We sell household storage and want to add a rolling clothes rail with adjustable height and a pull-out extension at each side. Buyers will use it in bedrooms and laundry rooms, and often move house with it.

1. Volume: 100,000 a year.
2. At least 600 mm of clear main rail for hangers. Each extension adds at least 175 mm, stays where it is left and cannot be pulled right out by accident.
3. Hangers with hooks from 35 mm inside must fit everywhere, and must not slide off the ends.
4. The top of the rail goes down to 1,150 mm or lower and up to 1,500 mm or higher. It can be set anywhere between, by hand, and does not slip under load.
5. Load: 15 kg of clothes spread along the main rail, 2 kg on each extension, and 4 kg of shoes or boxes near the floor.
6. Under that load the middle of the rail drops by no more than 5 mm, when new and after years of use.
7. At full height, with all its clothes on and nothing near the floor, it does not tip on a 5 degree slope. Otherwise empty, it does not tip with 3.5 kg hung at the end of one extension.
8. With the extensions in, at most 950 mm wide and 550 mm deep, castors included.
9. At most 3.5 kg, so that one person can carry it upstairs. Nothing may drop off when it is lifted by its rail.
10. It rolls in any direction on hard floors and short carpet.
11. It ships flat in a carton at most 1,050 mm long inside. The buyer assembles it without screwdriver, spanner or drill.
12. As the rail comes down, at least 20 mm stays open for fingers between the parts that approach each other.
13. Indoor use, with damp laundry now and then.

---

**What the loads ask for**

In round figures the brief asks for 150 N on the main rail, 20 N on each extension and 40 N near the floor. Each upright then carries (150 + 40) / 2 = 95 N, and about 100 N with the weight of the top. Each foot carries 230 / 2 = 115 N plus the frame. These are small forces. The hard points are tipping, slip in the height lock, and a frame that has to be stiff without screws.

**Uprights that fit the carton**

A one-piece upright for a 1,500 mm rail would be about 1,400 mm long, too long for the carton. A tube spliced at home would fit, but would give only one height. So each upright is a 22 mm tube sliding in a 25 mm one. The outer is 840.5 mm long and the inner 960 mm; pushed together with the plug below they measure 966 mm.

The top, measured over the tees, travels from about 1,049 to 1,520 mm; any higher, the loaded rack would tip too easily. At full height 363 mm of the inner tube is still inside the outer. A guide plug steadies its lower end, and six flats on the plug clear the weld seam. At the bottom the plug lands in the foot, before the tee can reach a hand on the lock.

The uprights stand 765 mm apart, leaving 700 mm between the tees. Two 15 mm bars, 192 mm apart, join the feet. They keep the feet parallel, which a single bar would do poorly, and they carry the shoes.

**Thin walls**

The 25 and 22 mm tubes have 0.6 mm walls. Walls of 1 mm would add about 1.1 kg and take the rack to 4.0 kg, over the limit. The rail can afford thin walls: 150 N spread over 765 mm bends it by 5 × 150 × 765³ / (384 × 193,000 × 3,425) = 1.3 mm. The bars have 0.8 mm walls, which also puts some weight low down.

**A lock that the load tightens**

A spring button in a row of holes holds well, but only in steps, and the brief asks for any height. A thumbscrew is stepless but presses on one spot of a thin, polished tube. I choose a slit collet, pushed into a cone by a hand-turned nut.

The cone stands at 7 degrees to the axis. With friction of 0.3 on its seat, the collet draws itself tighter if friction on the tube exceeds tan(7° + 16.7°) = 0.44. Polyurethane should give 0.5 on steel. At 12 degrees the limit would be 0.55 and this effect would be lost.

A hand's 2 N m on the nut gives about 200 N along the axis. That squeezes the tube with 200 / 0.44 = 455 N and holds about 225 N, against 100 N of load. If the tube's friction were only 0.3, about 135 N would remain and the nut would need retightening. Turned back, the nut lifts the collet out by its lip, within one turn.

**Extensions and the tipping limit**

Each extension slides through its tee into the main rail, so it needs no room of its own. A sprung plug drags inside the rail and keeps it where it is left. A clipped ring stops it after 200 mm.

The stroke is set by tipping. With the near castors trailing inward, the rack pivots 367 mm from its centre, and a hanger at the cap hangs 247 mm beyond that. The empty rack stands about 28.7 × 367 / 247, or 42 N after allowing for the extension's own shift. With a 250 mm stroke it would stand only 34.6 N, hardly more than the 34.3 N of a 3.5 kg load.

**Feet: spread against sag**

The castor stems stand 390 mm apart. With the wheels trailing inward, 180 mm remains to the tipping line. At full height, with clothes on and nothing on the bars, the centre of gravity is near 1,386 mm, so a rigid rack tips at atan(180 / 1,386) = 7.4 degrees. Stems 440 mm apart would gain about a degree, but the foot's sag grows with the cube of its span, here by 44 %. Sag is already its weak side, so I stay at 390 mm.

Each foot is a hollow beam 430 mm long, 34 mm wide and 48 mm high, open below, with 3.5 mm walls and a zigzag rib against twisting.

**Joints without screws**

Spring buttons need play to click: 0.5 mm in a 38 mm socket becomes about 20 mm of sway at the rail. Plain tube ends in deep, tight sockets avoid that. In the feet a close bore takes the bending and three low lands grip the tube; these joints are tapped home with a soft mallet. The tees have two long lands in the frame's plane, 0.25 mm tight, with room between them for tube and tee to go slightly oval. They normally push on by hand; a tight one needs a tap.

On the rail a clip backs up the tee's grip. It snaps round the tee, and its pip reaches through the tee's wall and 0.5 mm into a hole in the rail's 0.6 mm wall, so the bore stays clear for the extension.

**Materials and processes at 100,000 a year**

- Tubes are welded stock, sawn square. The rail's inner weld bead must be removed, because the friction plug's round band has no flat to clear it. Outer uprights and bars are mild steel with 60 µm of powder, which their sockets allow for. Rail, inner uprights and extensions are polished stainless, since a coat would be scraped off where they slide. Sliding tubes are cross-drilled for their stop rings, and the rail for the tee clips.
- Collars, nuts, guide plugs and end caps are injection moulded in PP. It lets small undercuts strip off the core. The price is creep, so the feet are moulded in PP with 30 % glass fibre.
- Tees are moulded in ABS, with straight cores and shoulders as stops.
- Stop rings and friction plugs are PA6, for sliding and spring. Tee clips are PA6 with 30 % glass fibre, for a firm snap and a hard pip. Collets are polyurethane, Shore 95 A.
- The castors are bought: hooded 38 mm twin wheels on a standard 8 × 22 mm grip-ring stem, rated 15 kg each. Even if two carry the whole 26 kg, each takes 13 kg.

**Order of assembly**

At the factory the collet snaps into the nut, and the nut is started on the collar. This lock slides onto the inner upright from below. Stop ring and guide plug follow, then the outer upright is pressed into the collar. Each extension gets its friction plug and ring, passes through its tee and is capped. Both tees are pushed onto the rail and their clips snapped on; this top is 838 mm long and ships in one piece.

At home the buyer joins the feet with the bars, taps in the uprights, pushes on the top and clicks in the castors.

**Check against the brief**

- Main rail 700 mm clear; extensions 200 mm, stopped at both ends: met for length, and met on paper for staying in, with a clip on each tee (see lifting). Their drag is to be tested.
- Hooks from 35 mm: met for fit; the largest part a hook can sit on is the 33 mm clip round a tee, and the largest it passes is the 32 mm cap, whose flange stands 5 mm above the tube. With the extensions in, though, it stands only (32 − 29) / 2 = 1.5 mm above the tee, and nothing shows yet that this keeps a hook on. If hooks jump it in trials, the cap must grow or the tee's end get slimmer.
- Height 1,049 to 1,520 mm, stepless: met.
- Lock holding the load: met on paper with friction of 0.5; samples are to be tested.
- Strength of rail, extensions and bars: met; the rail is stressed most, by 150 × 765 / 8 / 274 = 52 MPa, where 304 yields at about 205 MPa. The feet's strength under years of load is to be tested.
- Sag: met when new, at 1.3 mm in the rail plus less than the 1.8 mm estimated for feet of plain PP. After years, still open: creep may bring plain PP feet alone to about 7 mm, so theirs is a glass-filled grade that must stay at least 3 times as stiff under long load, for 7 / 3 + 1.3 = 3.6 mm. The locks leave their collets another 1 mm to sink as the plastics creep, and 4.6 mm is too near the limit of 5 mm for estimates, so that sinking must be worked out too. How the glass-filled grade takes the mallet and the tight sockets, and whether the grooves for the castors' grip rings still strip off the core unharmed, is to be tested.
- Slope of 5 degrees: not shown yet. With its top at 1,700 mm a rigid rack would tip at 6.6 degrees, and frame flex would take that to about 5.3 with the main rail loaded and just under 5 with the extensions loaded too. So the stop rings end the travel at 1,520 mm: a rigid rack then tips at 7.4 degrees, a gain of 0.8, and the real one, fully loaded, at about 4.9 + 0.8 = 5.7. Creep of the feet lowers it further. Even if all 6.6 − 4.9 = 1.7 degrees of flex lay in the feet, their sag growing from the 1.8 mm of that estimate to 7 / 3 = 2.3 mm would make it 1.7 × 2.3 / 1.8 = 2.2, and leave 7.4 − 2.2 = 5.2 degrees, a thin margin for rough sums. The flex is to be worked out for the chosen grade, and the tilt is to be tested on aged feet. If it falls short, the castor stems must stand further apart, on longer and stiffer feet, or the added sag would eat up the gain.
- 3.5 kg on one extension: met on paper, about 42 N against 34 N with the frame taken as rigid. Sway at full height uses up some of that margin, so it is to be tested.
- Size: met, 849 mm wide and 474 mm deep with the castors swung outward.
- Mass: met, about 2.9 kg. The rack can move house whole; whether its tight joints come apart and grip as well again is to be tried before release.
- Lifting by the rail: met on paper. Lifted level, each tee's leg carries at most 14 N; lifted by one end, one leg may carry nearly the whole 28 N. The loosest should hold about 50 N. The loosest tee may grip the rail with only 30 N, though, and a firm pull on an extension at its outer stop could shift it, so each tee has its clip. The pip bears on 2 mm² of the hole's edge, which at 100 MPa adds about 200 N; its hold is to be tested. Elsewhere friction alone holds the frame, and socket sizes are to be gauged at the mould trial.
- Rolling: castors swivel fully; carpet is to be tested.
- Carton and tools: met, 966 mm, with only a soft mallet.
- Finger room: met, 38.5 mm with the nut a turn slack, which is all it needs. Nothing stops it being turned further, but even with the nut off its thread, five turns up, 38.5 − 12 = 26.5 mm remains. Inner uprights 15 mm shorter would leave only 11.5 mm there.
- Damp: to be tested, above all inside the mild steel tubes.

The tests on the feet hold up the release, since sag, slope and mould all hang on them.

design.py (build123d, millimetres) builds the pieces and their assembly, and ends with product, the parts list, where each made piece names the folder of its shop programs. Its other words: bodies: what moves as one, the first standing still; joins: how the copies of a body hold; joints: a tree, each at 0 in the pose drawn; stops: copies that meet at the end of a range; rolls: how it runs on the floor; order: each copy with the way it comes from, and how far; show: about six seconds of the product at work; along: threaded on before the wire is fixed; carries: the load of its use; yearly: how many are made in a year; spec: the ratings, loads, sizes and flows of such a product; tolerances: datums, sizes and fits that matter, by piece.

FILE: design.py
"""Rolling clothes rail: two telescoping uprights with twist locks, two pull-out extensions, four twin-wheel castors."""
from math import atan2, degrees, hypot, radians, sqrt, tan

from build123d import *


# Frame, as it is set
SPAN = 765  # between the uprights
RAIL_Z = 1070
COLLAR_Z = 862
PULLED_OUT = (72, 90)  # left and right extension
SWIVELS = (-35, 55, -15, 10)  # front left, rear left, front right, rear right
RISE = 435  # up to the full height of 1520; higher, the loaded rack would tip on a 5 degree slope
EXTENSION_STROKE = 200  # short enough that the empty rack stands with 40 N, twice an extension's rating, at one cap

# Fits on the diameter, and moulding
RUN, SLIDE, GUIDE_PLAY = 0.2, 0.3, 0.4
SQUEEZE = 0.6  # of sprung fingers in a tube
DRAFT, CORE_DRAFT = 1, 0.6
LEAD_IN, CORNER_R, EDGE_R = 0.6, 0.5, 1.5

# Sockets for plain, sawn tubes. The rack ships flat: its buyer taps the feet together with a soft mallet and pushes the tees on by hand
TIGHT, COAT = 0.1, 0.12  # of a foot's lands and a collar on the bare tube; what the powder adds to it
FLOOR_PLAY, MOUTH_PLAY, BORE_L = 0.05, 0.12, 36  # of the bore on the finished tube; a deeper socket opens out beyond it
TEE_TIGHT, TEE_EASE = 0.25, 0.3  # of a tee's lands, whose tubes have no coat; more room between them, for tee and tube to go oval
FOOT_LANDS, TEE_LANDS = (3, 13, 20), (2, 32, 50)  # number, length, and each one's arc

# Tubes
OUTER_D, INNER_D, BAR_D = 25, 22, 15
TUBE_WALL, BAR_WALL = 0.6, 0.8  # the bars also weight the base
INNER_L = 960  # bottoms in the foot while a finger still fits between tee and nut, even with the nut off its thread
EXTENSION_L = 300

# Foot
FOOT_Z = 44
FOOT_L, FOOT_W, FOOT_H, NOSE_R = 430, 34, 48, 60
ARCH_L, ARCH_H, ARCH_RAMP = 290, 6, 25
BAR_Y, BAR_Z = 96, 30
CASTOR_Y = 195
FOOT_WALL, BOSS_WALL, RIB_TIP = 3.5, 2, 1
BRACE_Y, BAY, BAYS = 20, 19, 9  # a zigzag rib from here to each castor keeps the foot from twisting
STEM_BOSS_D, CATCH = 13, 0.2  # the grip ring clicks into a groove this deep

# Tee and end cap
TEE_L, TEE_D = 65, 29
LEG_L, LEG_D = 58, 27.5
TEE_GUIDE, TEE_RELIEF = 22, 4  # length of the extension's bore; depth of the cored corners
CAP_D, CAP_RIM, CAP_H = 32, 1.5, 4
SPIGOT_L, SPIGOT_BORE, SPIGOT_WALL = 16, 15.6, 1.4
FINS, FIN_ROOT, FIN_TIP, FIN_OVER = 4, 1, 0.7, 0.6

# Twist lock
COLLAR_H, COLLAR_D, COLLAR_TOP_D = 35, 33.5, 33
NUT_H, NUT_D, NUT_RIM_D, NUT_TOP_D, NUT_WAIST = 35, 34, 33, 27, 21
NUT_GAP = 2.5  # left for tightening further
GRIPS, GRIP_D, GRIP_R, GRIP_Z, GRIP_RAMP = 8, 37.5, 4.5, 4.5, 3
COLLAR_SOCKET, NECK_H = 32, 20
THREAD_D, PITCH, THREAD_DEPTH, CREST, FLANK, TAPER = 31, 3, 0.7, 0.8, 45, 1.5
THREAD_Z, TURNS, NUT_TURNS = 4, 4, 6  # from the nut's lower rim; the nut's runs out into its bead, so that its core unscrews
CONE, CONE_L, CONE_SUNK = 7, 11, 8.5  # the collet's wedge: angle to the axis, length, depth in the collar
COLLET_H, COLLET_TIP, COLLET_GAP = 15.5, 0.7, 4
COLLET_GIVE = 0.1  # a side, with the nut tight
LIP_H, LIP, LIP_FLOAT = 2, 0.5, 1  # the collet's lip: height, catch behind the nut's bead, room to sink as the plastics creep
UNLOCK = 360

# Plugs, stop ring and tee clip
GUIDE_H, PLUG_WALL = 6, 1.5
SKIRT_L, SKIRT_BAND, FINGERS, SLOT = 14, 2, 6, 1.5
RING_H, RING_WRAP, PIP_D, PIP_H = 9, 250, 5, 1
CLIP_D, CLIP_WRAP, CLIP_X, CLIP_BITE = 33, 235, 23, 0.5  # CLIP_X: from the upright; CLIP_BITE: its pip's depth in the rail's wall

# Castor, bought: 1.5 inch twin wheels on the standard 8 x 22 (5/16 x 7/8 inch) grip-ring stem
WHEEL_D, WHEEL_W, FACE_D, FACE_BEVEL = 38, 13.5, 30, 2
HOOD_D, HOOD_W, HOOD_WALL = 46, 38, 2.2
TRAIL = 15
DISC_D, DISC_W = 30, 2.8  # centre wall
SLEEVE_D, SLEEVE_L, SLEEVE_GAP = 13, 22, 0.5
HUB_D, BOSS_W, AXLE_D, AXLE_L = 9.5, 14, 5, 36
STEM_D, STEM_UP, STEM_DOWN, STEM_POINT = 8, 22, 20, 1.2
FLANGE_D, FLANGE_H = 12.5, 2
GRIP_RING_Z, GRIP_RING_D, GRIP_RING_WRAP, WIRE_D = 15, 8.7, 320, 0.8

# Worked out
OUTER_BORE, INNER_BORE = OUTER_D - 2 * TUBE_WALL, INNER_D - 2 * TUBE_WALL
GUIDE_D, SKIRT_D, PASS_D = OUTER_BORE - GUIDE_PLAY, OUTER_BORE + SQUEEZE, INNER_D + SLIDE
SOCKET_Z, BAR_END = ARCH_H + FOOT_WALL, FOOT_W / 2 - FOOT_WALL
SHOULDER_X = TEE_L / 2 - TEE_GUIDE
OUTER_Z, OUTER_TOP = FOOT_Z + SOCKET_Z, COLLAR_Z + COLLAR_SOCKET
OUTER_L, BAR_L, RAIL_L = OUTER_TOP - OUTER_Z, SPAN + 2 * BAR_END, SPAN + 2 * SHOULDER_X
INNER_Z = RAIL_Z - TEE_D / 2 - INNER_L
NUT_Z, COLLET_Z = COLLAR_Z + COLLAR_H + NUT_GAP, COLLAR_Z + COLLAR_H + NECK_H - CONE_SUNK
DROP = INNER_Z - GUIDE_H - OUTER_Z
INNER_HOLE = OUTER_TOP - RISE - RING_H / 2 - INNER_Z
EXTENSION_HOLE = EXTENSION_L - EXTENSION_STROKE - TEE_GUIDE - RING_H / 2
RAIL_HOLE = SHOULDER_X + CLIP_X
AXLE_Z, WHEEL_Y, STEM_TIP = WHEEL_D / 2, BOSS_W / 2 + SLIDE, -FLANGE_H - STEM_DOWN
UP = (Align.CENTER, Align.CENTER, Align.MIN)


def lean(length, angle=DRAFT):
    return length * tan(radians(angle))


def turned(*points, rounds=()):
    """A profile of (radius, z) points revolved about z; rounds: (point's index, radius) of its fillets."""
    with BuildPart() as body:
        with BuildSketch(Plane.XZ) as profile:
            Polygon(*points, align=None)
            for index, radius in rounds:
                fillet(profile.vertices().sort_by_distance(points[index])[0], radius)
        revolve(axis=Axis.Z)
    return body.part


def blind_bore(diameter, depth):
    """A drafted bore from z = 0 down, of that diameter at its floor."""
    return turned((0, -depth), (diameter / 2, -depth), (diameter / 2 + lean(depth, CORE_DRAFT), 0), (0, 0))


def socket(tube_d, depth, lands, tight, wider):
    """The room for a tube's end, from z = 0 down. In a foot its close bore takes the bending, up to BORE_L from the floor.
    Low lands from the floor up grip the tube; the wall gives between them, which keeps the push light and the plastic's strain low."""
    count, land_l, land_arc = lands
    grip, floor, mouth = (tube_d - tight) / 2, (tube_d + wider + FLOOR_PLAY) / 2, (tube_d + wider + MOUTH_PLAY) / 2
    with BuildPart() as land:
        with BuildSketch(Plane.XZ), Locations((0, -depth)):
            Polygon((grip, 0), (grip + LEAD_IN, 0), (grip + LEAD_IN, land_l + 10 * LEAD_IN), (grip, land_l), align=None)
        revolve(axis=Axis.Z, revolution_arc=land_arc)
    with BuildPart() as room:
        add(turned((0, -depth), (floor, -depth), (mouth, min(BORE_L - depth, -3 * LEAD_IN)), (mouth + LEAD_IN, 0), (0, 0)))
        with PolarLocations(0, count, start_angle=180 / count - land_arc / 2):
            add(land.part, mode=Mode.SUBTRACT)
    return room.part


def tube(diameter, length, *holes, wall=TUBE_WALL):
    with BuildPart() as body:
        with BuildSketch():
            Circle(diameter / 2)
            Circle(diameter / 2 - wall, mode=Mode.SUBTRACT)
        extrude(amount=length)
        if holes:  # for the pips of a stop ring or tee clip
            with BuildSketch(Plane.YZ), Locations(*[(0, at) for at in holes]):
                Circle(PIP_D / 2)
            extrude(amount=diameter, both=True, mode=Mode.SUBTRACT)
    return body.part


def make_outer_upright():
    return tube(OUTER_D, OUTER_L)


def make_inner_upright():
    return tube(INNER_D, INNER_L, INNER_HOLE)


def make_top_rail():
    return tube(OUTER_D, RAIL_L, RAIL_HOLE, RAIL_L - RAIL_HOLE)


def make_extension():
    return tube(INNER_D, EXTENSION_L, EXTENSION_HOLE)


def make_bottom_bar():
    return tube(BAR_D, BAR_L, wall=BAR_WALL)


def foot_beam(inset):
    """The foot's drafted beam with its round noses, smaller all round by inset."""
    straight = FOOT_L - 2 * sqrt(FOOT_H * (2 * NOSE_R - FOOT_H))
    with BuildPart() as beam:
        with BuildSketch():
            Rectangle(FOOT_W - 2 * inset, 2 * FOOT_L)
        extrude(amount=NOSE_R, taper=DRAFT)
        with BuildSketch(Plane.YZ), Locations((0, FOOT_H - NOSE_R)):
            SlotCenterToCenter(straight, 2 * (NOSE_R - inset))
        extrude(amount=FOOT_W, both=True, mode=Mode.INTERSECT)
        fillet([e for e in beam.edges() if e.center().Z > 1 and abs(e.center().X) > 1], 2 * CORNER_R if inset else EDGE_R)
    return beam.part


def foot_arch(width):
    """The room under the foot between its downturned ends."""
    with BuildPart() as arch:
        with BuildSketch(Plane.YZ):
            Polygon((0, 0), (ARCH_L / 2, 0), (ARCH_L / 2 - ARCH_RAMP, ARCH_H), (0, ARCH_H), align=None)
            mirror(about=Plane.YZ)
        extrude(amount=width / 2, both=True)
    return arch.part


def bar_socket(y):
    """The room for a bottom bar's end, from the foot's inner face to its outer wall."""
    face = FOOT_W / 2 - lean(BAR_Z - BAR_D)
    return Plane((face, y, BAR_Z), z_dir=(1, 0, 0)) * socket(BAR_D, face + BAR_END, FOOT_LANDS, TIGHT, COAT)


def bar_relief(y):
    """The pocket, open to the foot's outer face, that keeps the wall above a bar's socket even"""
    sleeve, top = BAR_D / 2 + BOSS_WALL, FOOT_H - FOOT_WALL
    with BuildPart() as pocket:
        with BuildSketch(Plane.YZ.offset(-FOOT_W / 2)), Locations((y, top)):
            Rectangle(BAR_D, top - BAR_Z, align=(Align.CENTER, Align.MAX))
        extrude(amount=FOOT_W - FOOT_WALL, taper=DRAFT)
        with Locations(Plane((0, y, BAR_Z), z_dir=(1, 0, 0))):
            Cone(sleeve, sleeve + lean(FOOT_W), FOOT_W, mode=Mode.SUBTRACT)
    return pocket.part


def stem_bore():
    """A castor's socket, from z = 0 up: a cone closes the grip ring, which spreads again in the groove"""
    r, ledge, top = (STEM_D + RUN) / 2, GRIP_RING_Z - WIRE_D / 2, STEM_UP + 1
    return turned((0, 0), (r + LEAD_IN, 0), (r, 4 * LEAD_IN), (r, ledge - CATCH), (r + CATCH, ledge), (r + CATCH, ledge + 2 * WIRE_D),
                  (r, ledge + 3 * WIRE_D), (r, top), (r - CATCH, top), (r - 2 * CATCH, FOOT_H), (0, FOOT_H))


def make_foot():
    """Along y, its castor bosses on z = 0; the bars come in from +x."""
    inside, knee = foot_beam(FOOT_WALL), BRACE_Y + (BAYS - 0.5) * BAY
    sleeve, rise = BAR_D / 2 + BOSS_WALL, FOOT_H - BAR_Z
    with BuildPart() as boss:  # round a bar's socket, from wall to wall
        with BuildSketch(Plane.YZ):
            Circle(sleeve)
            Trapezoid(2 * (sleeve + lean(rise)), rise, 90 + DRAFT, align=(Align.CENTER, Align.MIN))
        extrude(amount=FOOT_W / 2, both=True)
    with BuildPart() as pockets:  # the hollow underside, between ribs and bosses
        add(inside)
        with BuildSketch():
            with GridLocations(0, 2 * CASTOR_Y, 1, 2):
                Rectangle(FOOT_W, RIB_TIP)
            with GridLocations(0, FOOT_L / 2 + knee, 1, 2):
                Rectangle(RIB_TIP, FOOT_L / 2 - knee)
            RegularPolygon(OUTER_D / 2 + BOSS_WALL, 8, major_radius=False, rotation=22.5)
        extrude(amount=FOOT_H, taper=-CORE_DRAFT, mode=Mode.SUBTRACT)
        for first, way in enumerate((1, -1)):
            with BuildSketch():
                with Locations(*[(0, BRACE_Y + (k + 0.5) * BAY) for k in range(first, BAYS, 2)]):
                    Rectangle(hypot(FOOT_W, BAY), RIB_TIP, rotation=way * degrees(atan2(BAY, 2 * BAR_END)))
                mirror(about=Plane.XZ)
            extrude(amount=FOOT_H, taper=-CORE_DRAFT, mode=Mode.SUBTRACT)
        with Locations((0, -BAR_Y, BAR_Z), (0, BAR_Y, BAR_Z)):
            add(boss.part, mode=Mode.SUBTRACT)
        with Locations((0, -CASTOR_Y), (0, CASTOR_Y)):
            Cone(STEM_BOSS_D / 2, STEM_BOSS_D / 2 + lean(FOOT_H, CORE_DRAFT), FOOT_H, align=UP, mode=Mode.SUBTRACT)
    with BuildPart() as foot:
        add(foot_beam(0))
        add(pockets.part, mode=Mode.SUBTRACT)
        add(foot_arch(2 * FOOT_W), mode=Mode.SUBTRACT)
        with Locations((0, 0, FOOT_H)):
            add(socket(OUTER_D, FOOT_H - SOCKET_Z, FOOT_LANDS, TIGHT, COAT), mode=Mode.SUBTRACT)
        for side in (-1, 1):
            add([bar_socket(side * BAR_Y), bar_relief(side * BAR_Y), Pos(0, side * CASTOR_Y) * stem_bore() & inside], mode=Mode.SUBTRACT)
    return foot.part


def make_tee():
    """The rail comes in from -x, the extension slides out toward +x, the leg points down. Its lands lie in the frame's plane, against sway."""
    with BuildPart() as relief:  # cores out the corners between leg and barrel
        with Locations(Plane.YX.offset(TEE_D / 2)):
            add(blind_bore(INNER_BORE - SLIDE, TEE_RELIEF))
        Cylinder(TEE_D / 2 + RUN, TEE_L, rotation=(0, 90, 0), mode=Mode.SUBTRACT)
    with BuildPart() as tee:
        Cylinder(TEE_D / 2, TEE_L, rotation=(0, -90, 0))
        with BuildSketch():
            Circle(LEG_D / 2)
        extrude(amount=-LEG_L)
        fillet(tee.edges(Select.NEW), EDGE_R)
        fillet(tee.faces().sort_by(Axis.X)[-1].edges(), EDGE_R)
        with Locations(Plane.YZ.reverse().offset(TEE_L / 2)):
            add(socket(OUTER_D, TEE_L - TEE_GUIDE, TEE_LANDS, TEE_TIGHT, TEE_EASE), mode=Mode.SUBTRACT)
        with Locations(Plane.YZ.offset(TEE_L / 2)):
            add(blind_bore(PASS_D, TEE_GUIDE), mode=Mode.SUBTRACT)
        with Locations(Plane.YX.offset(LEG_L)):
            add(socket(INNER_D, LEG_L - TEE_D / 2, TEE_LANDS, TEE_TIGHT, TEE_EASE), mode=Mode.SUBTRACT)
        add(relief.part, mode=Mode.SUBTRACT)
        with BuildSketch(Plane.ZX.offset(INNER_D / 2)), Locations((0, -CLIP_X)):  # lets the clip's pip through to the rail
            Circle(PIP_D / 2)
        extrude(amount=INNER_D / 2, taper=-DRAFT, mode=Mode.SUBTRACT)
    return tee.part


def spigot():
    """The hollow spigot of a cap or plug, from z = 0 down. Its thin fins, drawn free, bend back in the tube's bore and hold as barbs."""
    bore, tip = SPIGOT_BORE / 2, (INNER_BORE + FIN_OVER) / 2
    root = bore + SPIGOT_WALL
    with BuildPart() as body:
        add(turned((bore, 0), (bore + lean(SPIGOT_L), -SPIGOT_L), (root, -SPIGOT_L), (root, 0)))
        with Locations(*[(0, 0, -SPIGOT_L * (k + 1) / (FINS + 1)) for k in range(FINS)]):
            add(turned((root, -FIN_ROOT / 2), (tip, -FIN_TIP / 2), (tip, FIN_TIP / 2), (root, FIN_ROOT / 2)))
    return body.part


def make_end_cap():
    """A domed flange on z = 0 that keeps the hangers on."""
    bore, rim = SPIGOT_BORE / 2, (CAP_D / 2 - lean(CAP_RIM, 3 * DRAFT), CAP_RIM)
    with BuildPart() as cap:
        with BuildSketch(Plane.XZ) as profile:
            with BuildLine():
                Polyline((0, CAP_H), (0, CAP_H - CAP_RIM), (bore - CORNER_R, CAP_RIM), (bore, 0), (CAP_D / 2, 0), rim)
                TangentArc((0, CAP_H), rim, tangent=(1, 0))
            make_face()
            fillet(profile.vertices().sort_by_distance(rim)[0], 2 * CORNER_R)
        revolve(axis=Axis.Z)
        add(spigot())
    return cap.part


def make_guide_plug():
    """Steadies the inner upright in the outer tube, whose weld seam passes over one of six flats.
    Its rim lands in the foot at the lowest setting."""
    bore, land, top = SPIGOT_BORE / 2, GUIDE_D / 2, GUIDE_D / 2 - lean(GUIDE_H)
    with BuildPart() as plug:
        add(turned((bore, 0), (land, 0), (top, GUIDE_H), (land - PLUG_WALL, GUIDE_H), (top - PLUG_WALL, SPIGOT_WALL),
                   (bore + CORNER_R, SPIGOT_WALL), rounds=[(2, CORNER_R), (4, CORNER_R)]))
        with BuildSketch():
            RegularPolygon(PASS_D / 2, 6, major_radius=False)
        extrude(amount=GUIDE_H, taper=DRAFT, mode=Mode.INTERSECT)
        add(spigot())
    return plug.part


def make_friction_plug():
    """A band that runs in the rail, and flared fingers, drawn at their free size, that drag in its bore."""
    bore, band, lip, top = SPIGOT_BORE / 2, GUIDE_D / 2, SKIRT_D / 2, SKIRT_L + 3 * LEAD_IN
    with BuildPart() as plug:
        add(turned((bore, 0), (band, 0), (lip, SKIRT_L), (lip - LEAD_IN, top), (lip - PLUG_WALL, top), (band - PLUG_WALL, SPIGOT_WALL),
                   (bore + CORNER_R, SPIGOT_WALL), rounds=[(5, CORNER_R)]))
        with BuildSketch(Plane.XY.offset(SKIRT_BAND)), PolarLocations(INNER_D / 2, FINGERS):
            Rectangle(INNER_D / 4, SLOT)
        extrude(amount=INNER_D, taper=-DRAFT, mode=Mode.SUBTRACT)
        add(spigot())
    return plug.part


def open_ring(inner, outer, wrap):
    """A ring about z, drafted from its middle to both rims, with its gap toward -y."""
    half, thin = RING_H / 2, lean(RING_H / 2, CORE_DRAFT)
    with BuildPart() as ring:
        with BuildSketch(Plane.YZ.rotated((0, 0, -wrap / 2))):
            Polygon((inner, 0), (outer, 0), (outer - thin, half), (inner + thin, half), align=None)
            mirror(about=Plane.XZ)
        revolve(axis=Axis.Z, revolution_arc=wrap)
    return ring.part


def make_stop_ring():
    """A clip round the sliding tube, with a pip in each wall; its gap, toward -y, lies on the outer tube's weld seam.
    It ends the stroke while the tubes still overlap."""
    face = INNER_D / 2 + lean(RING_H / 2, CORE_DRAFT)
    with BuildPart() as ring:
        add(open_ring(INNER_D / 2, GUIDE_D / 2, RING_WRAP))
        with BuildSketch(Plane.YZ.offset(face), Plane.ZY.offset(face)):
            Circle((PIP_D - RUN) / 2)
        extrude(amount=-PIP_H)
    return ring.part


def make_tee_clip():
    """Snaps round the tee's barrel. Its pip reaches through the tee into the rail's wall, but not into the bore, where the extension slides."""
    face = TEE_D / 2 + lean(RING_H / 2, CORE_DRAFT)
    with BuildPart() as clip:
        add(open_ring(TEE_D / 2, CLIP_D / 2, CLIP_WRAP))
        with BuildSketch(Plane.XZ.offset(-face)):
            Circle((PIP_D - RUN) / 2)
        extrude(amount=face - OUTER_D / 2 + CLIP_BITE)
    return clip.part


def thread_r(z):
    """The thread's major radius at z above the nut's lower rim; it tapers with the draft of the nut's core."""
    return THREAD_D / 2 - lean(z, TAPER)


def cone_r(z):
    """The radius of the collar's cone at z above the collet's tip."""
    return INNER_D / 2 + COLLET_TIP + lean(z, CONE)


def thread(crest_r, root_r, z, turns):
    """A moulded right-hand trapezoidal ridge with a drafted crest, starting on +x at height z."""
    root, slope = CREST / 2 + lean(abs(crest_r - root_r), FLANK), lean(CREST, 2 * DRAFT)
    with BuildPart() as ridge:
        with BuildLine():
            Helix(PITCH, turns * PITCH, crest_r, center=(0, 0, z), cone_angle=-TAPER)
        with BuildSketch(Plane.XZ), Locations((0, z)):
            Polygon((root_r, -root), (crest_r + slope, -CREST / 2), (crest_r - slope, CREST / 2), (root_r, root), align=None)
        sweep(is_frenet=True)
    return ridge.part

def make_collar():
    """Pressed over the outer upright at the factory, from z = 0 up to its inner shoulder; the collet wedges in the cone of its threaded neck."""
    top, seat = COLLAR_H + NECK_H, (OUTER_D - TIGHT) / 2
    base, start, lip = [thread_r(z) - SLIDE / 2 - THREAD_DEPTH for z in (-NUT_GAP, THREAD_Z, NECK_H - NUT_GAP)]
    with BuildPart() as collar:
        add(turned((0, 0), (COLLAR_D / 2, 0), (COLLAR_TOP_D / 2, COLLAR_H), (base, COLLAR_H), (lip, top), (0, top),
                   rounds=[(1, CORNER_R), (2, 2 * CORNER_R), (3, CORNER_R)]))
        add(thread(start + THREAD_DEPTH, start - RUN / 2, COLLAR_H + NUT_GAP + THREAD_Z, TURNS))
        add(turned((0, 0), (seat + LEAD_IN, 0), (seat, 3 * LEAD_IN), (seat, COLLAR_SOCKET), (PASS_D / 2, COLLAR_SOCKET),
                   (PASS_D / 2, COLLAR_H + THREAD_Z), (cone_r(-NUT_GAP), top - CONE_SUNK - NUT_GAP), (cone_r(CONE_SUNK), top), (0, top)),
            mode=Mode.SUBTRACT)
    return collar.part


def make_collar_nut():
    """Ribbed grip with a tapered top. Its flat shoulder drives the collet into the collar; its bead draws the collet out again by the lip."""
    r, heel = NUT_D / 2, GRIP_R - GRIP_RAMP
    start = THREAD_Z - CREST - lean(THREAD_DEPTH - SLIDE / 2, FLANK)  # its ridge bears under the collar's
    shoulder, bead = COLLET_Z + COLLET_H - NUT_Z, cone_r(CONE_L) + COLLET_GIVE + SLIDE / 2
    ledge, groove = shoulder - LIP_H - LIP_FLOAT - LIP, bead + LIP + RUN / 2
    grip = turned((0, GRIP_Z - GRIP_RAMP), (heel, GRIP_Z - GRIP_RAMP), (GRIP_R, GRIP_Z), (GRIP_R - lean(NUT_WAIST), NUT_WAIST),
                  (heel, NUT_WAIST + GRIP_RAMP), (0, NUT_WAIST + GRIP_RAMP), rounds=[(3, GRIP_R)])
    with BuildPart() as nut:
        add(turned((0, 0), (NUT_RIM_D / 2, 0), (r, GRIP_Z), (r - lean(NUT_WAIST - GRIP_Z), NUT_WAIST), (NUT_TOP_D / 2, NUT_H), (0, NUT_H),
                   rounds=[(4, 2 * CORNER_R)]))
        with PolarLocations(GRIP_D / 2 - GRIP_R, GRIPS):
            add(grip, rotation=(0, 0, 180))
        add(turned((0, 0), (thread_r(0), 0), (thread_r(ledge - 3 * LIP), ledge - 3 * LIP), (bead, ledge - LIP), (bead, ledge),
                   (groove, ledge + groove - bead), (groove - RUN / 2, shoulder), (PASS_D / 2 + LEAD_IN, shoulder),
                   (PASS_D / 2, NUT_H), (0, NUT_H)), rotation=(0, 0, 180), mode=Mode.SUBTRACT)
        add(thread(thread_r(start) - THREAD_DEPTH, thread_r(start) + RUN / 2, start, NUT_TURNS))
    return nut.part

def make_collet():
    """A slit polyurethane wedge, its cone drawn free. It grips the tube (friction 0.5 or more) better than it grips its shallow seat (0.3),
    so the rail's load draws it tighter, and it holds on when the nut relaxes."""
    bore, body, under = (INNER_D - COLLET_GIVE) / 2, cone_r(CONE_L) + COLLET_GIVE, COLLET_H - LIP_H
    lip = body + SLIDE / 2 + LIP
    with BuildPart() as collet:
        add(turned((bore + lean(CONE_L / 2, CORE_DRAFT), 0), (cone_r(0) + COLLET_GIVE, 0), (body, CONE_L), (body, under), (lip, under),
                   (lip - lean(LIP_H, CONE), COLLET_H), (bore + LEAD_IN, COLLET_H), (bore + lean(under - CONE_L / 2, CORE_DRAFT), under),
                   (bore, CONE_L / 2)))
        with BuildSketch(Plane.XY.offset(under)), Locations((INNER_D / 2, 0)):
            Rectangle(INNER_D / 2, COLLET_GAP)
        extrude(amount=COLLET_H, both=True, taper=-DRAFT, mode=Mode.SUBTRACT)
    return collet.part


def make_castor_body():
    """Hood, centre wall and axle boss about the y axis; the stem's sleeve stands ahead of the axle, toward -x."""
    outer, inner, half, web = HOOD_D / 2, HOOD_D / 2 - HOOD_WALL, HOOD_W / 2, DISC_W / 2
    with BuildPart() as body:
        with BuildSketch():
            Polygon((0, 0), (outer, 0), (outer - lean(half), half), (inner + lean(half), half), (inner, web), (0, web), align=None)
            mirror(about=Plane.XZ)
        revolve(axis=Axis.Y, revolution_arc=-180)
        Cylinder(DISC_D / 2, DISC_W, rotation=(90, 0, 0))
        Cylinder(HUB_D / 2, BOSS_W, rotation=(90, 0, 0))
        Cylinder(AXLE_D / 2, HOOD_W, rotation=(90, 0, 0), mode=Mode.SUBTRACT)
        with Locations((-TRAIL, 0, FOOT_Z - FLANGE_H - SLEEVE_GAP - AXLE_Z)):
            add(turned((0, -SLEEVE_L), (SLEEVE_D / 2, -SLEEVE_L), (SLEEVE_D / 2, 0), (0, 0), rounds=[(1, EDGE_R), (2, CORNER_R)]))
            Cylinder((STEM_D + RUN) / 2, 2 * (STEM_DOWN - SLEEVE_GAP), mode=Mode.SUBTRACT)
    return body.part


def make_wheel():
    """From z = 0, beside the castor body, to its bevelled outer face."""
    r, bore, depth = WHEEL_D / 2, (AXLE_D + RUN) / 2, AXLE_L / 2 - WHEEL_Y + SLIDE
    return turned((bore, 0), (r, 0), (r, WHEEL_W - FACE_BEVEL), (FACE_D / 2, WHEEL_W), (0, WHEEL_W), (0, depth), (bore, depth),
                  rounds=[(1, CORNER_R), (2, EDGE_R)])


def make_axle():
    with BuildPart() as axle:
        Cylinder(AXLE_D / 2, AXLE_L)
    return axle.part


def make_stem():
    """Its flange bears under the foot at z = 0; a groove carries the grip ring."""
    r, floor, low, high = STEM_D / 2, STEM_D / 2 - WIRE_D, GRIP_RING_Z - WIRE_D / 2, GRIP_RING_Z + WIRE_D / 2 + RUN
    with BuildPart() as stem:
        with Locations((0, 0, STEM_TIP)):
            Cylinder(r, STEM_UP - STEM_TIP, align=UP)
        chamfer(stem.edges().filter_by(GeomType.CIRCLE), STEM_POINT)
        with Locations((0, 0, -FLANGE_H)):
            Cylinder(FLANGE_D / 2, FLANGE_H, align=UP)
        add(turned((floor, low), (r, low), (r, high), (floor, high)), mode=Mode.SUBTRACT)
    return stem.part


def make_grip_ring():
    """An open wire ring, drawn at its free size, that spreads into the groove of the foot's socket."""
    with BuildPart() as ring:
        with BuildSketch(Plane.XZ), Locations(((GRIP_RING_D - WIRE_D) / 2, 0)):
            Circle(WIRE_D / 2)
        revolve(axis=Axis.Z, revolution_arc=GRIP_RING_WRAP)
    return ring.part


# Places. Each post's own +x points outward; an extension's own z runs outward from its inner end.
POSTS = [Pos(-SPAN / 2, 0, 0) * Rot(0, 0, 180), Pos(SPAN / 2, 0, 0)]
ARMS = [post * Pos(TEE_L / 2 + out - EXTENSION_L, 0, RAIL_Z) * Rot(0, 90, 90) for post, out in zip(POSTS, PULLED_OUT)]
CORNERS = [(x, y) for x in (-SPAN / 2, SPAN / 2) for y in (-CASTOR_Y, CASTOR_Y)]
AXLES = [Pos(x, y, AXLE_Z) * Rot(0, 0, swivel) * Pos(TRAIL, 0, 0) for (x, y), swivel in zip(CORNERS, SWIVELS)]

if __name__ == "__main__":
    foot, bar, outer, inner = make_foot(), make_bottom_bar(), make_outer_upright(), make_inner_upright()
    collar, collet, nut = make_collar(), make_collet(), make_collar_nut()
    tee, rail, extension, cap = make_tee(), make_top_rail(), make_extension(), make_end_cap()
    guide_plug, friction_plug, stop_ring, tee_clip = make_guide_plug(), make_friction_plug(), make_stop_ring(), make_tee_clip()
    castor, wheel, axle, stem, grip_ring = make_castor_body(), make_wheel(), make_axle(), make_stem(), make_grip_ring()
    assembly = Compound(children=[
        *[post * Pos(0, 0, FOOT_Z) * Rot(0, 0, 180) * foot for post in POSTS],  # Foot
        *[Location((-BAR_L / 2, y, FOOT_Z + BAR_Z), (0, 90, 0)) * bar for y in (-BAR_Y, BAR_Y)],  # Bottom bar
        *[post * Pos(0, 0, OUTER_Z) * outer for post in POSTS],  # Outer upright
        *[post * Pos(0, 0, COLLAR_Z) * collar for post in POSTS],  # Collar
        *[post * Pos(0, 0, COLLET_Z) * collet for post in POSTS],  # Collet
        *[post * Pos(0, 0, NUT_Z) * nut for post in POSTS],  # Collar nut
        *[post * Pos(0, 0, INNER_Z) * inner for post in POSTS],  # Inner upright
        *[post * Pos(0, 0, INNER_Z) * Rot(180, 0, 0) * guide_plug for post in POSTS],  # Guide plug
        *[post * Pos(0, 0, INNER_Z + INNER_HOLE) * stop_ring for post in POSTS],  # Stop ring
        *[post * Pos(0, 0, RAIL_Z) * tee for post in POSTS],  # Tee
        *[post * Pos(-CLIP_X, 0, RAIL_Z) * Rot(0, 90, 0) * tee_clip for post in POSTS],  # Tee clip
        Pos(-RAIL_L / 2, 0, RAIL_Z) * Rot(0, 90, 90) * rail,  # Top rail-1
        *[arm * extension for arm in ARMS],  # Extension
        *[arm * Rot(180, 0, 0) * friction_plug for arm in ARMS],  # Friction plug
        *[arm * Pos(0, 0, EXTENSION_HOLE) * stop_ring for arm in ARMS],  # Stop ring
        *[arm * Pos(0, 0, EXTENSION_L) * cap for arm in ARMS],  # End cap
        *[Pos(x, y, FOOT_Z) * stem for x, y in CORNERS],  # Stem
        *[Pos(x, y, FOOT_Z + GRIP_RING_Z) * grip_ring for x, y in CORNERS],  # Grip ring
        *[place * castor for place in AXLES],  # Castor body
        *[place * Rot(90, 0, 0) * axle for place in AXLES],  # Axle
        *[place * Rot(turn, 0, 0) * Pos(0, 0, WHEEL_Y) * wheel for place in AXLES for turn in (90, -90)],  # Wheel
    ])

BLACK_PP = {"material": "PP", "finish": "#26272b plastic"}
BLACK_TUBE = {"material": "mild steel S235", "finish": "#17171b paint"}
BRIGHT_TUBE = {"material": "stainless steel 304", "finish": "polished stainless steel"}
NYLON_SPRING = {"material": "PA6", "finish": "white plastic", "flexible": True}
MADE = {
    "Foot": {**BLACK_PP, "material": "PP-GF30"},  # plain PP would creep until the rail sags too far
    **dict.fromkeys(("Collar", "Collar nut"), BLACK_PP),
    **dict.fromkeys(("Guide plug", "End cap"), {**BLACK_PP, "flexible": True}),  # only their fins bend
    **dict.fromkeys(("Bottom bar", "Outer upright"), BLACK_TUBE),
    **dict.fromkeys(("Inner upright", "Top rail", "Extension"), BRIGHT_TUBE),
    **dict.fromkeys(("Stop ring", "Friction plug"), NYLON_SPRING),
    "Tee": {"material": "ABS", "finish": "#2e3036 plastic"},
    "Tee clip": {"material": "PA6-GF30", "finish": "#2e3036 plastic", "flexible": True},
    "Collet": {"material": "TPU", "finish": "black plastic"},  # Shore 95 A
}
CASTOR = "twin-wheel castor 38 mm, hooded, grip-ring stem 8 x 22, 15 kg"
PLATED = {"material": "cold-heading steel C10C", "finish": "zinc steel"}
CASTOR_PARTS = {
    "Castor body": BLACK_PP, "Wheel": {**BLACK_PP, "grams": 7}, "Stem": PLATED, "Axle": PLATED,
    "Grip ring": {"material": "spring steel", "finish": "blackened steel", "flexible": True},
}


def put(copy, way=None, travel=None):
    return {"put": [copy], "from": way, "travel": travel} if travel else {"put": [copy]}


X, Z, SIDES = Vector(1, 0, 0), Vector(0, 0, 1), ("left", "right")
bodies = {"frame": ["Foot-1", "Foot-2"], "top": ["Top rail-1"]}
joints = [{"name": "height", "type": "slide", "on": "frame", "moves": "top", "at": [-SPAN / 2, 0, COLLET_Z], "axis": Z,
           "range": [-DROP, RISE], "after": {"left lock": UNLOCK, "right lock": UNLOCK},
           "holds_by": ["Collet-1", "Inner upright-1"]}]  # the right upright is held and stopped in the same way
stops = [{"joint": "height", "at": RISE, "between": ["Stop ring-1", "Collar-1"]},
         {"joint": "height", "at": -DROP, "between": ["Guide plug-1", "Foot-1"]}]
joins, groups, castors = [], [], []

for n, side, way, out in zip((1, 2), SIDES, (-X, X), PULLED_OUT):
    nut_at, arm_ring = way * SPAN / 2 + Z * NUT_Z, f"Stop ring-{n + 2}"
    bodies["top"] += [f"Tee-{n}", f"Tee clip-{n}", f"Inner upright-{n}", f"Guide plug-{n}", f"Stop ring-{n}"]
    bodies[f"{side} nut"] = [f"Collar nut-{n}", f"Collet-{n}"]  # the collet rises with the nut, which turns on it
    bodies[f"{side} arm"] = [f"Extension-{n}", f"End cap-{n}", f"Friction plug-{n}", arm_ring]
    joins += [[shaft, f"{seat}-{n}", "press"] for shaft, seat in [
        ("Bottom bar-1", "Foot"), ("Bottom bar-2", "Foot"), (f"Outer upright-{n}", "Foot"), (f"Outer upright-{n}", "Collar"),
        (f"Inner upright-{n}", "Tee"), ("Top rail-1", "Tee"), (f"Guide plug-{n}", "Inner upright"),
        (f"End cap-{n}", "Extension"), (f"Friction plug-{n}", "Extension")]]
    joins += [[f"Stop ring-{n}", f"Inner upright-{n}", "snap"], [arm_ring, f"Extension-{n}", "snap"],
              [f"Collet-{n}", f"Collar nut-{n}", "snap"], [f"Tee clip-{n}", f"Tee-{n}", "snap"]]
    # A nut comes tight near 0 without meeting a stop, and off its thread it stays on the tube
    joints += [{"name": f"{side} lock", "type": "screw", "on": "frame", "moves": f"{side} nut", "at": nut_at, "axis": Z,
                "pitch": PITCH, "range": [0, (TURNS + 1) * 360], "comes_out": True},
               {"name": f"{side} extension", "type": "turn-slide", "on": "top", "moves": f"{side} arm", "at": way * SPAN / 2 + Z * RAIL_Z,
                "axis": way, "range": [-out, EXTENSION_STROKE - out], "holds_by": [f"Friction plug-{n}", "Top rail-1"]}]
    stops += [{"joint": f"{side} extension.slide", "at": -out, "between": [f"End cap-{n}", f"Tee-{n}"]},
              {"joint": f"{side} extension.slide", "at": EXTENSION_STROKE - out, "between": [arm_ring, f"Tee-{n}"]}]
    groups += [{"group": f"{side} nut", "steps": [put(f"Collar nut-{n}"), put(f"Collet-{n}", -Z, 30)]},
               {"group": f"{side} lock", "steps": [  # the nut stays a turn slack until it is on the tube
                   put(f"Collar-{n}"), {"put": [f"@{side} nut"], "path": [Z * (TURNS + 2) * PITCH, Z * 50], "lead": PITCH, "at": nut_at}]},
               {"group": f"{side} upright", "steps": [
                   put(f"Inner upright-{n}"), put(f"@{side} lock", -Z, INNER_L), put(f"Stop ring-{n}", Z.cross(way), 30),
                   put(f"Guide plug-{n}", -Z, 20), put(f"Outer upright-{n}", -Z, OUTER_L)]},
               {"group": f"{side} end", "steps": [
                   put(f"Extension-{n}"), put(f"Friction plug-{n}", -way, 20), put(arm_ring, Z, 30),
                   put(f"Tee-{n}", way, 170), put(f"End cap-{n}", way, 20)]}]

for n, ((x, y), place) in enumerate(zip(CORNERS, AXLES), 1):
    bodies[f"castor {n}"] = [f"Castor body-{n}", f"Axle-{n}"]
    joins += [[f"Grip ring-{n}", f"Foot-{(n + 1) // 2}", "snap"]]
    joints += [{"name": f"swivel {n}", "type": "hinge", "on": "frame", "moves": f"castor {n}", "at": [x, y, FOOT_Z + STEM_TIP / 2], "axis": Z}]
    for w in (2 * n - 1, 2 * n):
        bodies[f"wheel {w}"] = [f"Wheel-{w}"]
        joints += [{"name": f"wheel {w}", "type": "hinge", "on": f"castor {n}", "moves": f"wheel {w}",
                    "at": place.position, "axis": place.y_axis.direction}]
    castors += [{"put": [f"Stem-{n}", f"Grip ring-{n}", *bodies[f"castor {n}"], f"Wheel-{2 * n - 1}", f"Wheel-{2 * n}"], "from": -Z, "travel": 25}]

product = {
    "name": "Rolling clothes rail with telescoping uprights",
    "yearly": 100000,
    "pieces": {**{name: {"folder": name.lower().replace(" ", "_"), **stock} for name, stock in MADE.items()},
               **{name: {"bought": CASTOR, **stock} for name, stock in CASTOR_PARTS.items()}},
    "bodies": bodies, "joins": joins, "joints": joints, "stops": stops,
    "rolls": {"along": X, "wheels": [[f"wheel {w}", f"Wheel-{w}"] for w in range(1, 9)]},
    "order": [*groups,
              {"group": "head", "steps": [put("Top rail-1"), put("@left end", -X, 300), put("@right end", X, 300),
                                          put("Tee clip-1", X.cross(Z), 30), put("Tee clip-2", Z.cross(X), 30)]},
              # So far built at the factory; what follows is the buyer's work
              put("Foot-1"), put("Bottom bar-1", X, 35), put("Bottom bar-2", X, 35), put("Foot-2", X, 35),
              put("@left upright", Z, 45), put("@right upright", Z, 45), put("@head", Z, 50), *castors],
    "show": [{"move": {"left lock": UNLOCK, "right lock": UNLOCK}, "seconds": 0.8},
             {"move": {"height": RISE}, "seconds": 1.7},
             {"move": {"left lock": 0, "right lock": 0}, "seconds": 0.8},
             {"move": {f"{side} extension.slide": EXTENSION_STROKE - out for side, out in zip(SIDES, PULLED_OUT)}, "seconds": 1},
             {"move": {f"swivel {n}": -swivel for n, swivel in enumerate(SWIVELS, 1)}, "seconds": 0.5},
             {"move": {"roll": -250}, "seconds": 1.2}],
    "carries": [{"on": ["Top rail-1"], "newtons": 150},
                {"on": ["Extension-1", "Extension-2"], "newtons": 40},  # half on each
                {"on": ["Bottom bar-1", "Bottom bar-2"], "newtons": 40}],
    "spec": {"size": [1000, None, None], "grams": 2900},
    "tolerances": {"Tee": {"features": [{"at": land, "size": [-0.1, 0.1]}  # gauged across the lands
                                        for land in (Z * (OUTER_D - TEE_TIGHT) / 2, X * (INNER_D - TEE_TIGHT) / 2 - Z * LEG_L / 2)]}},
}
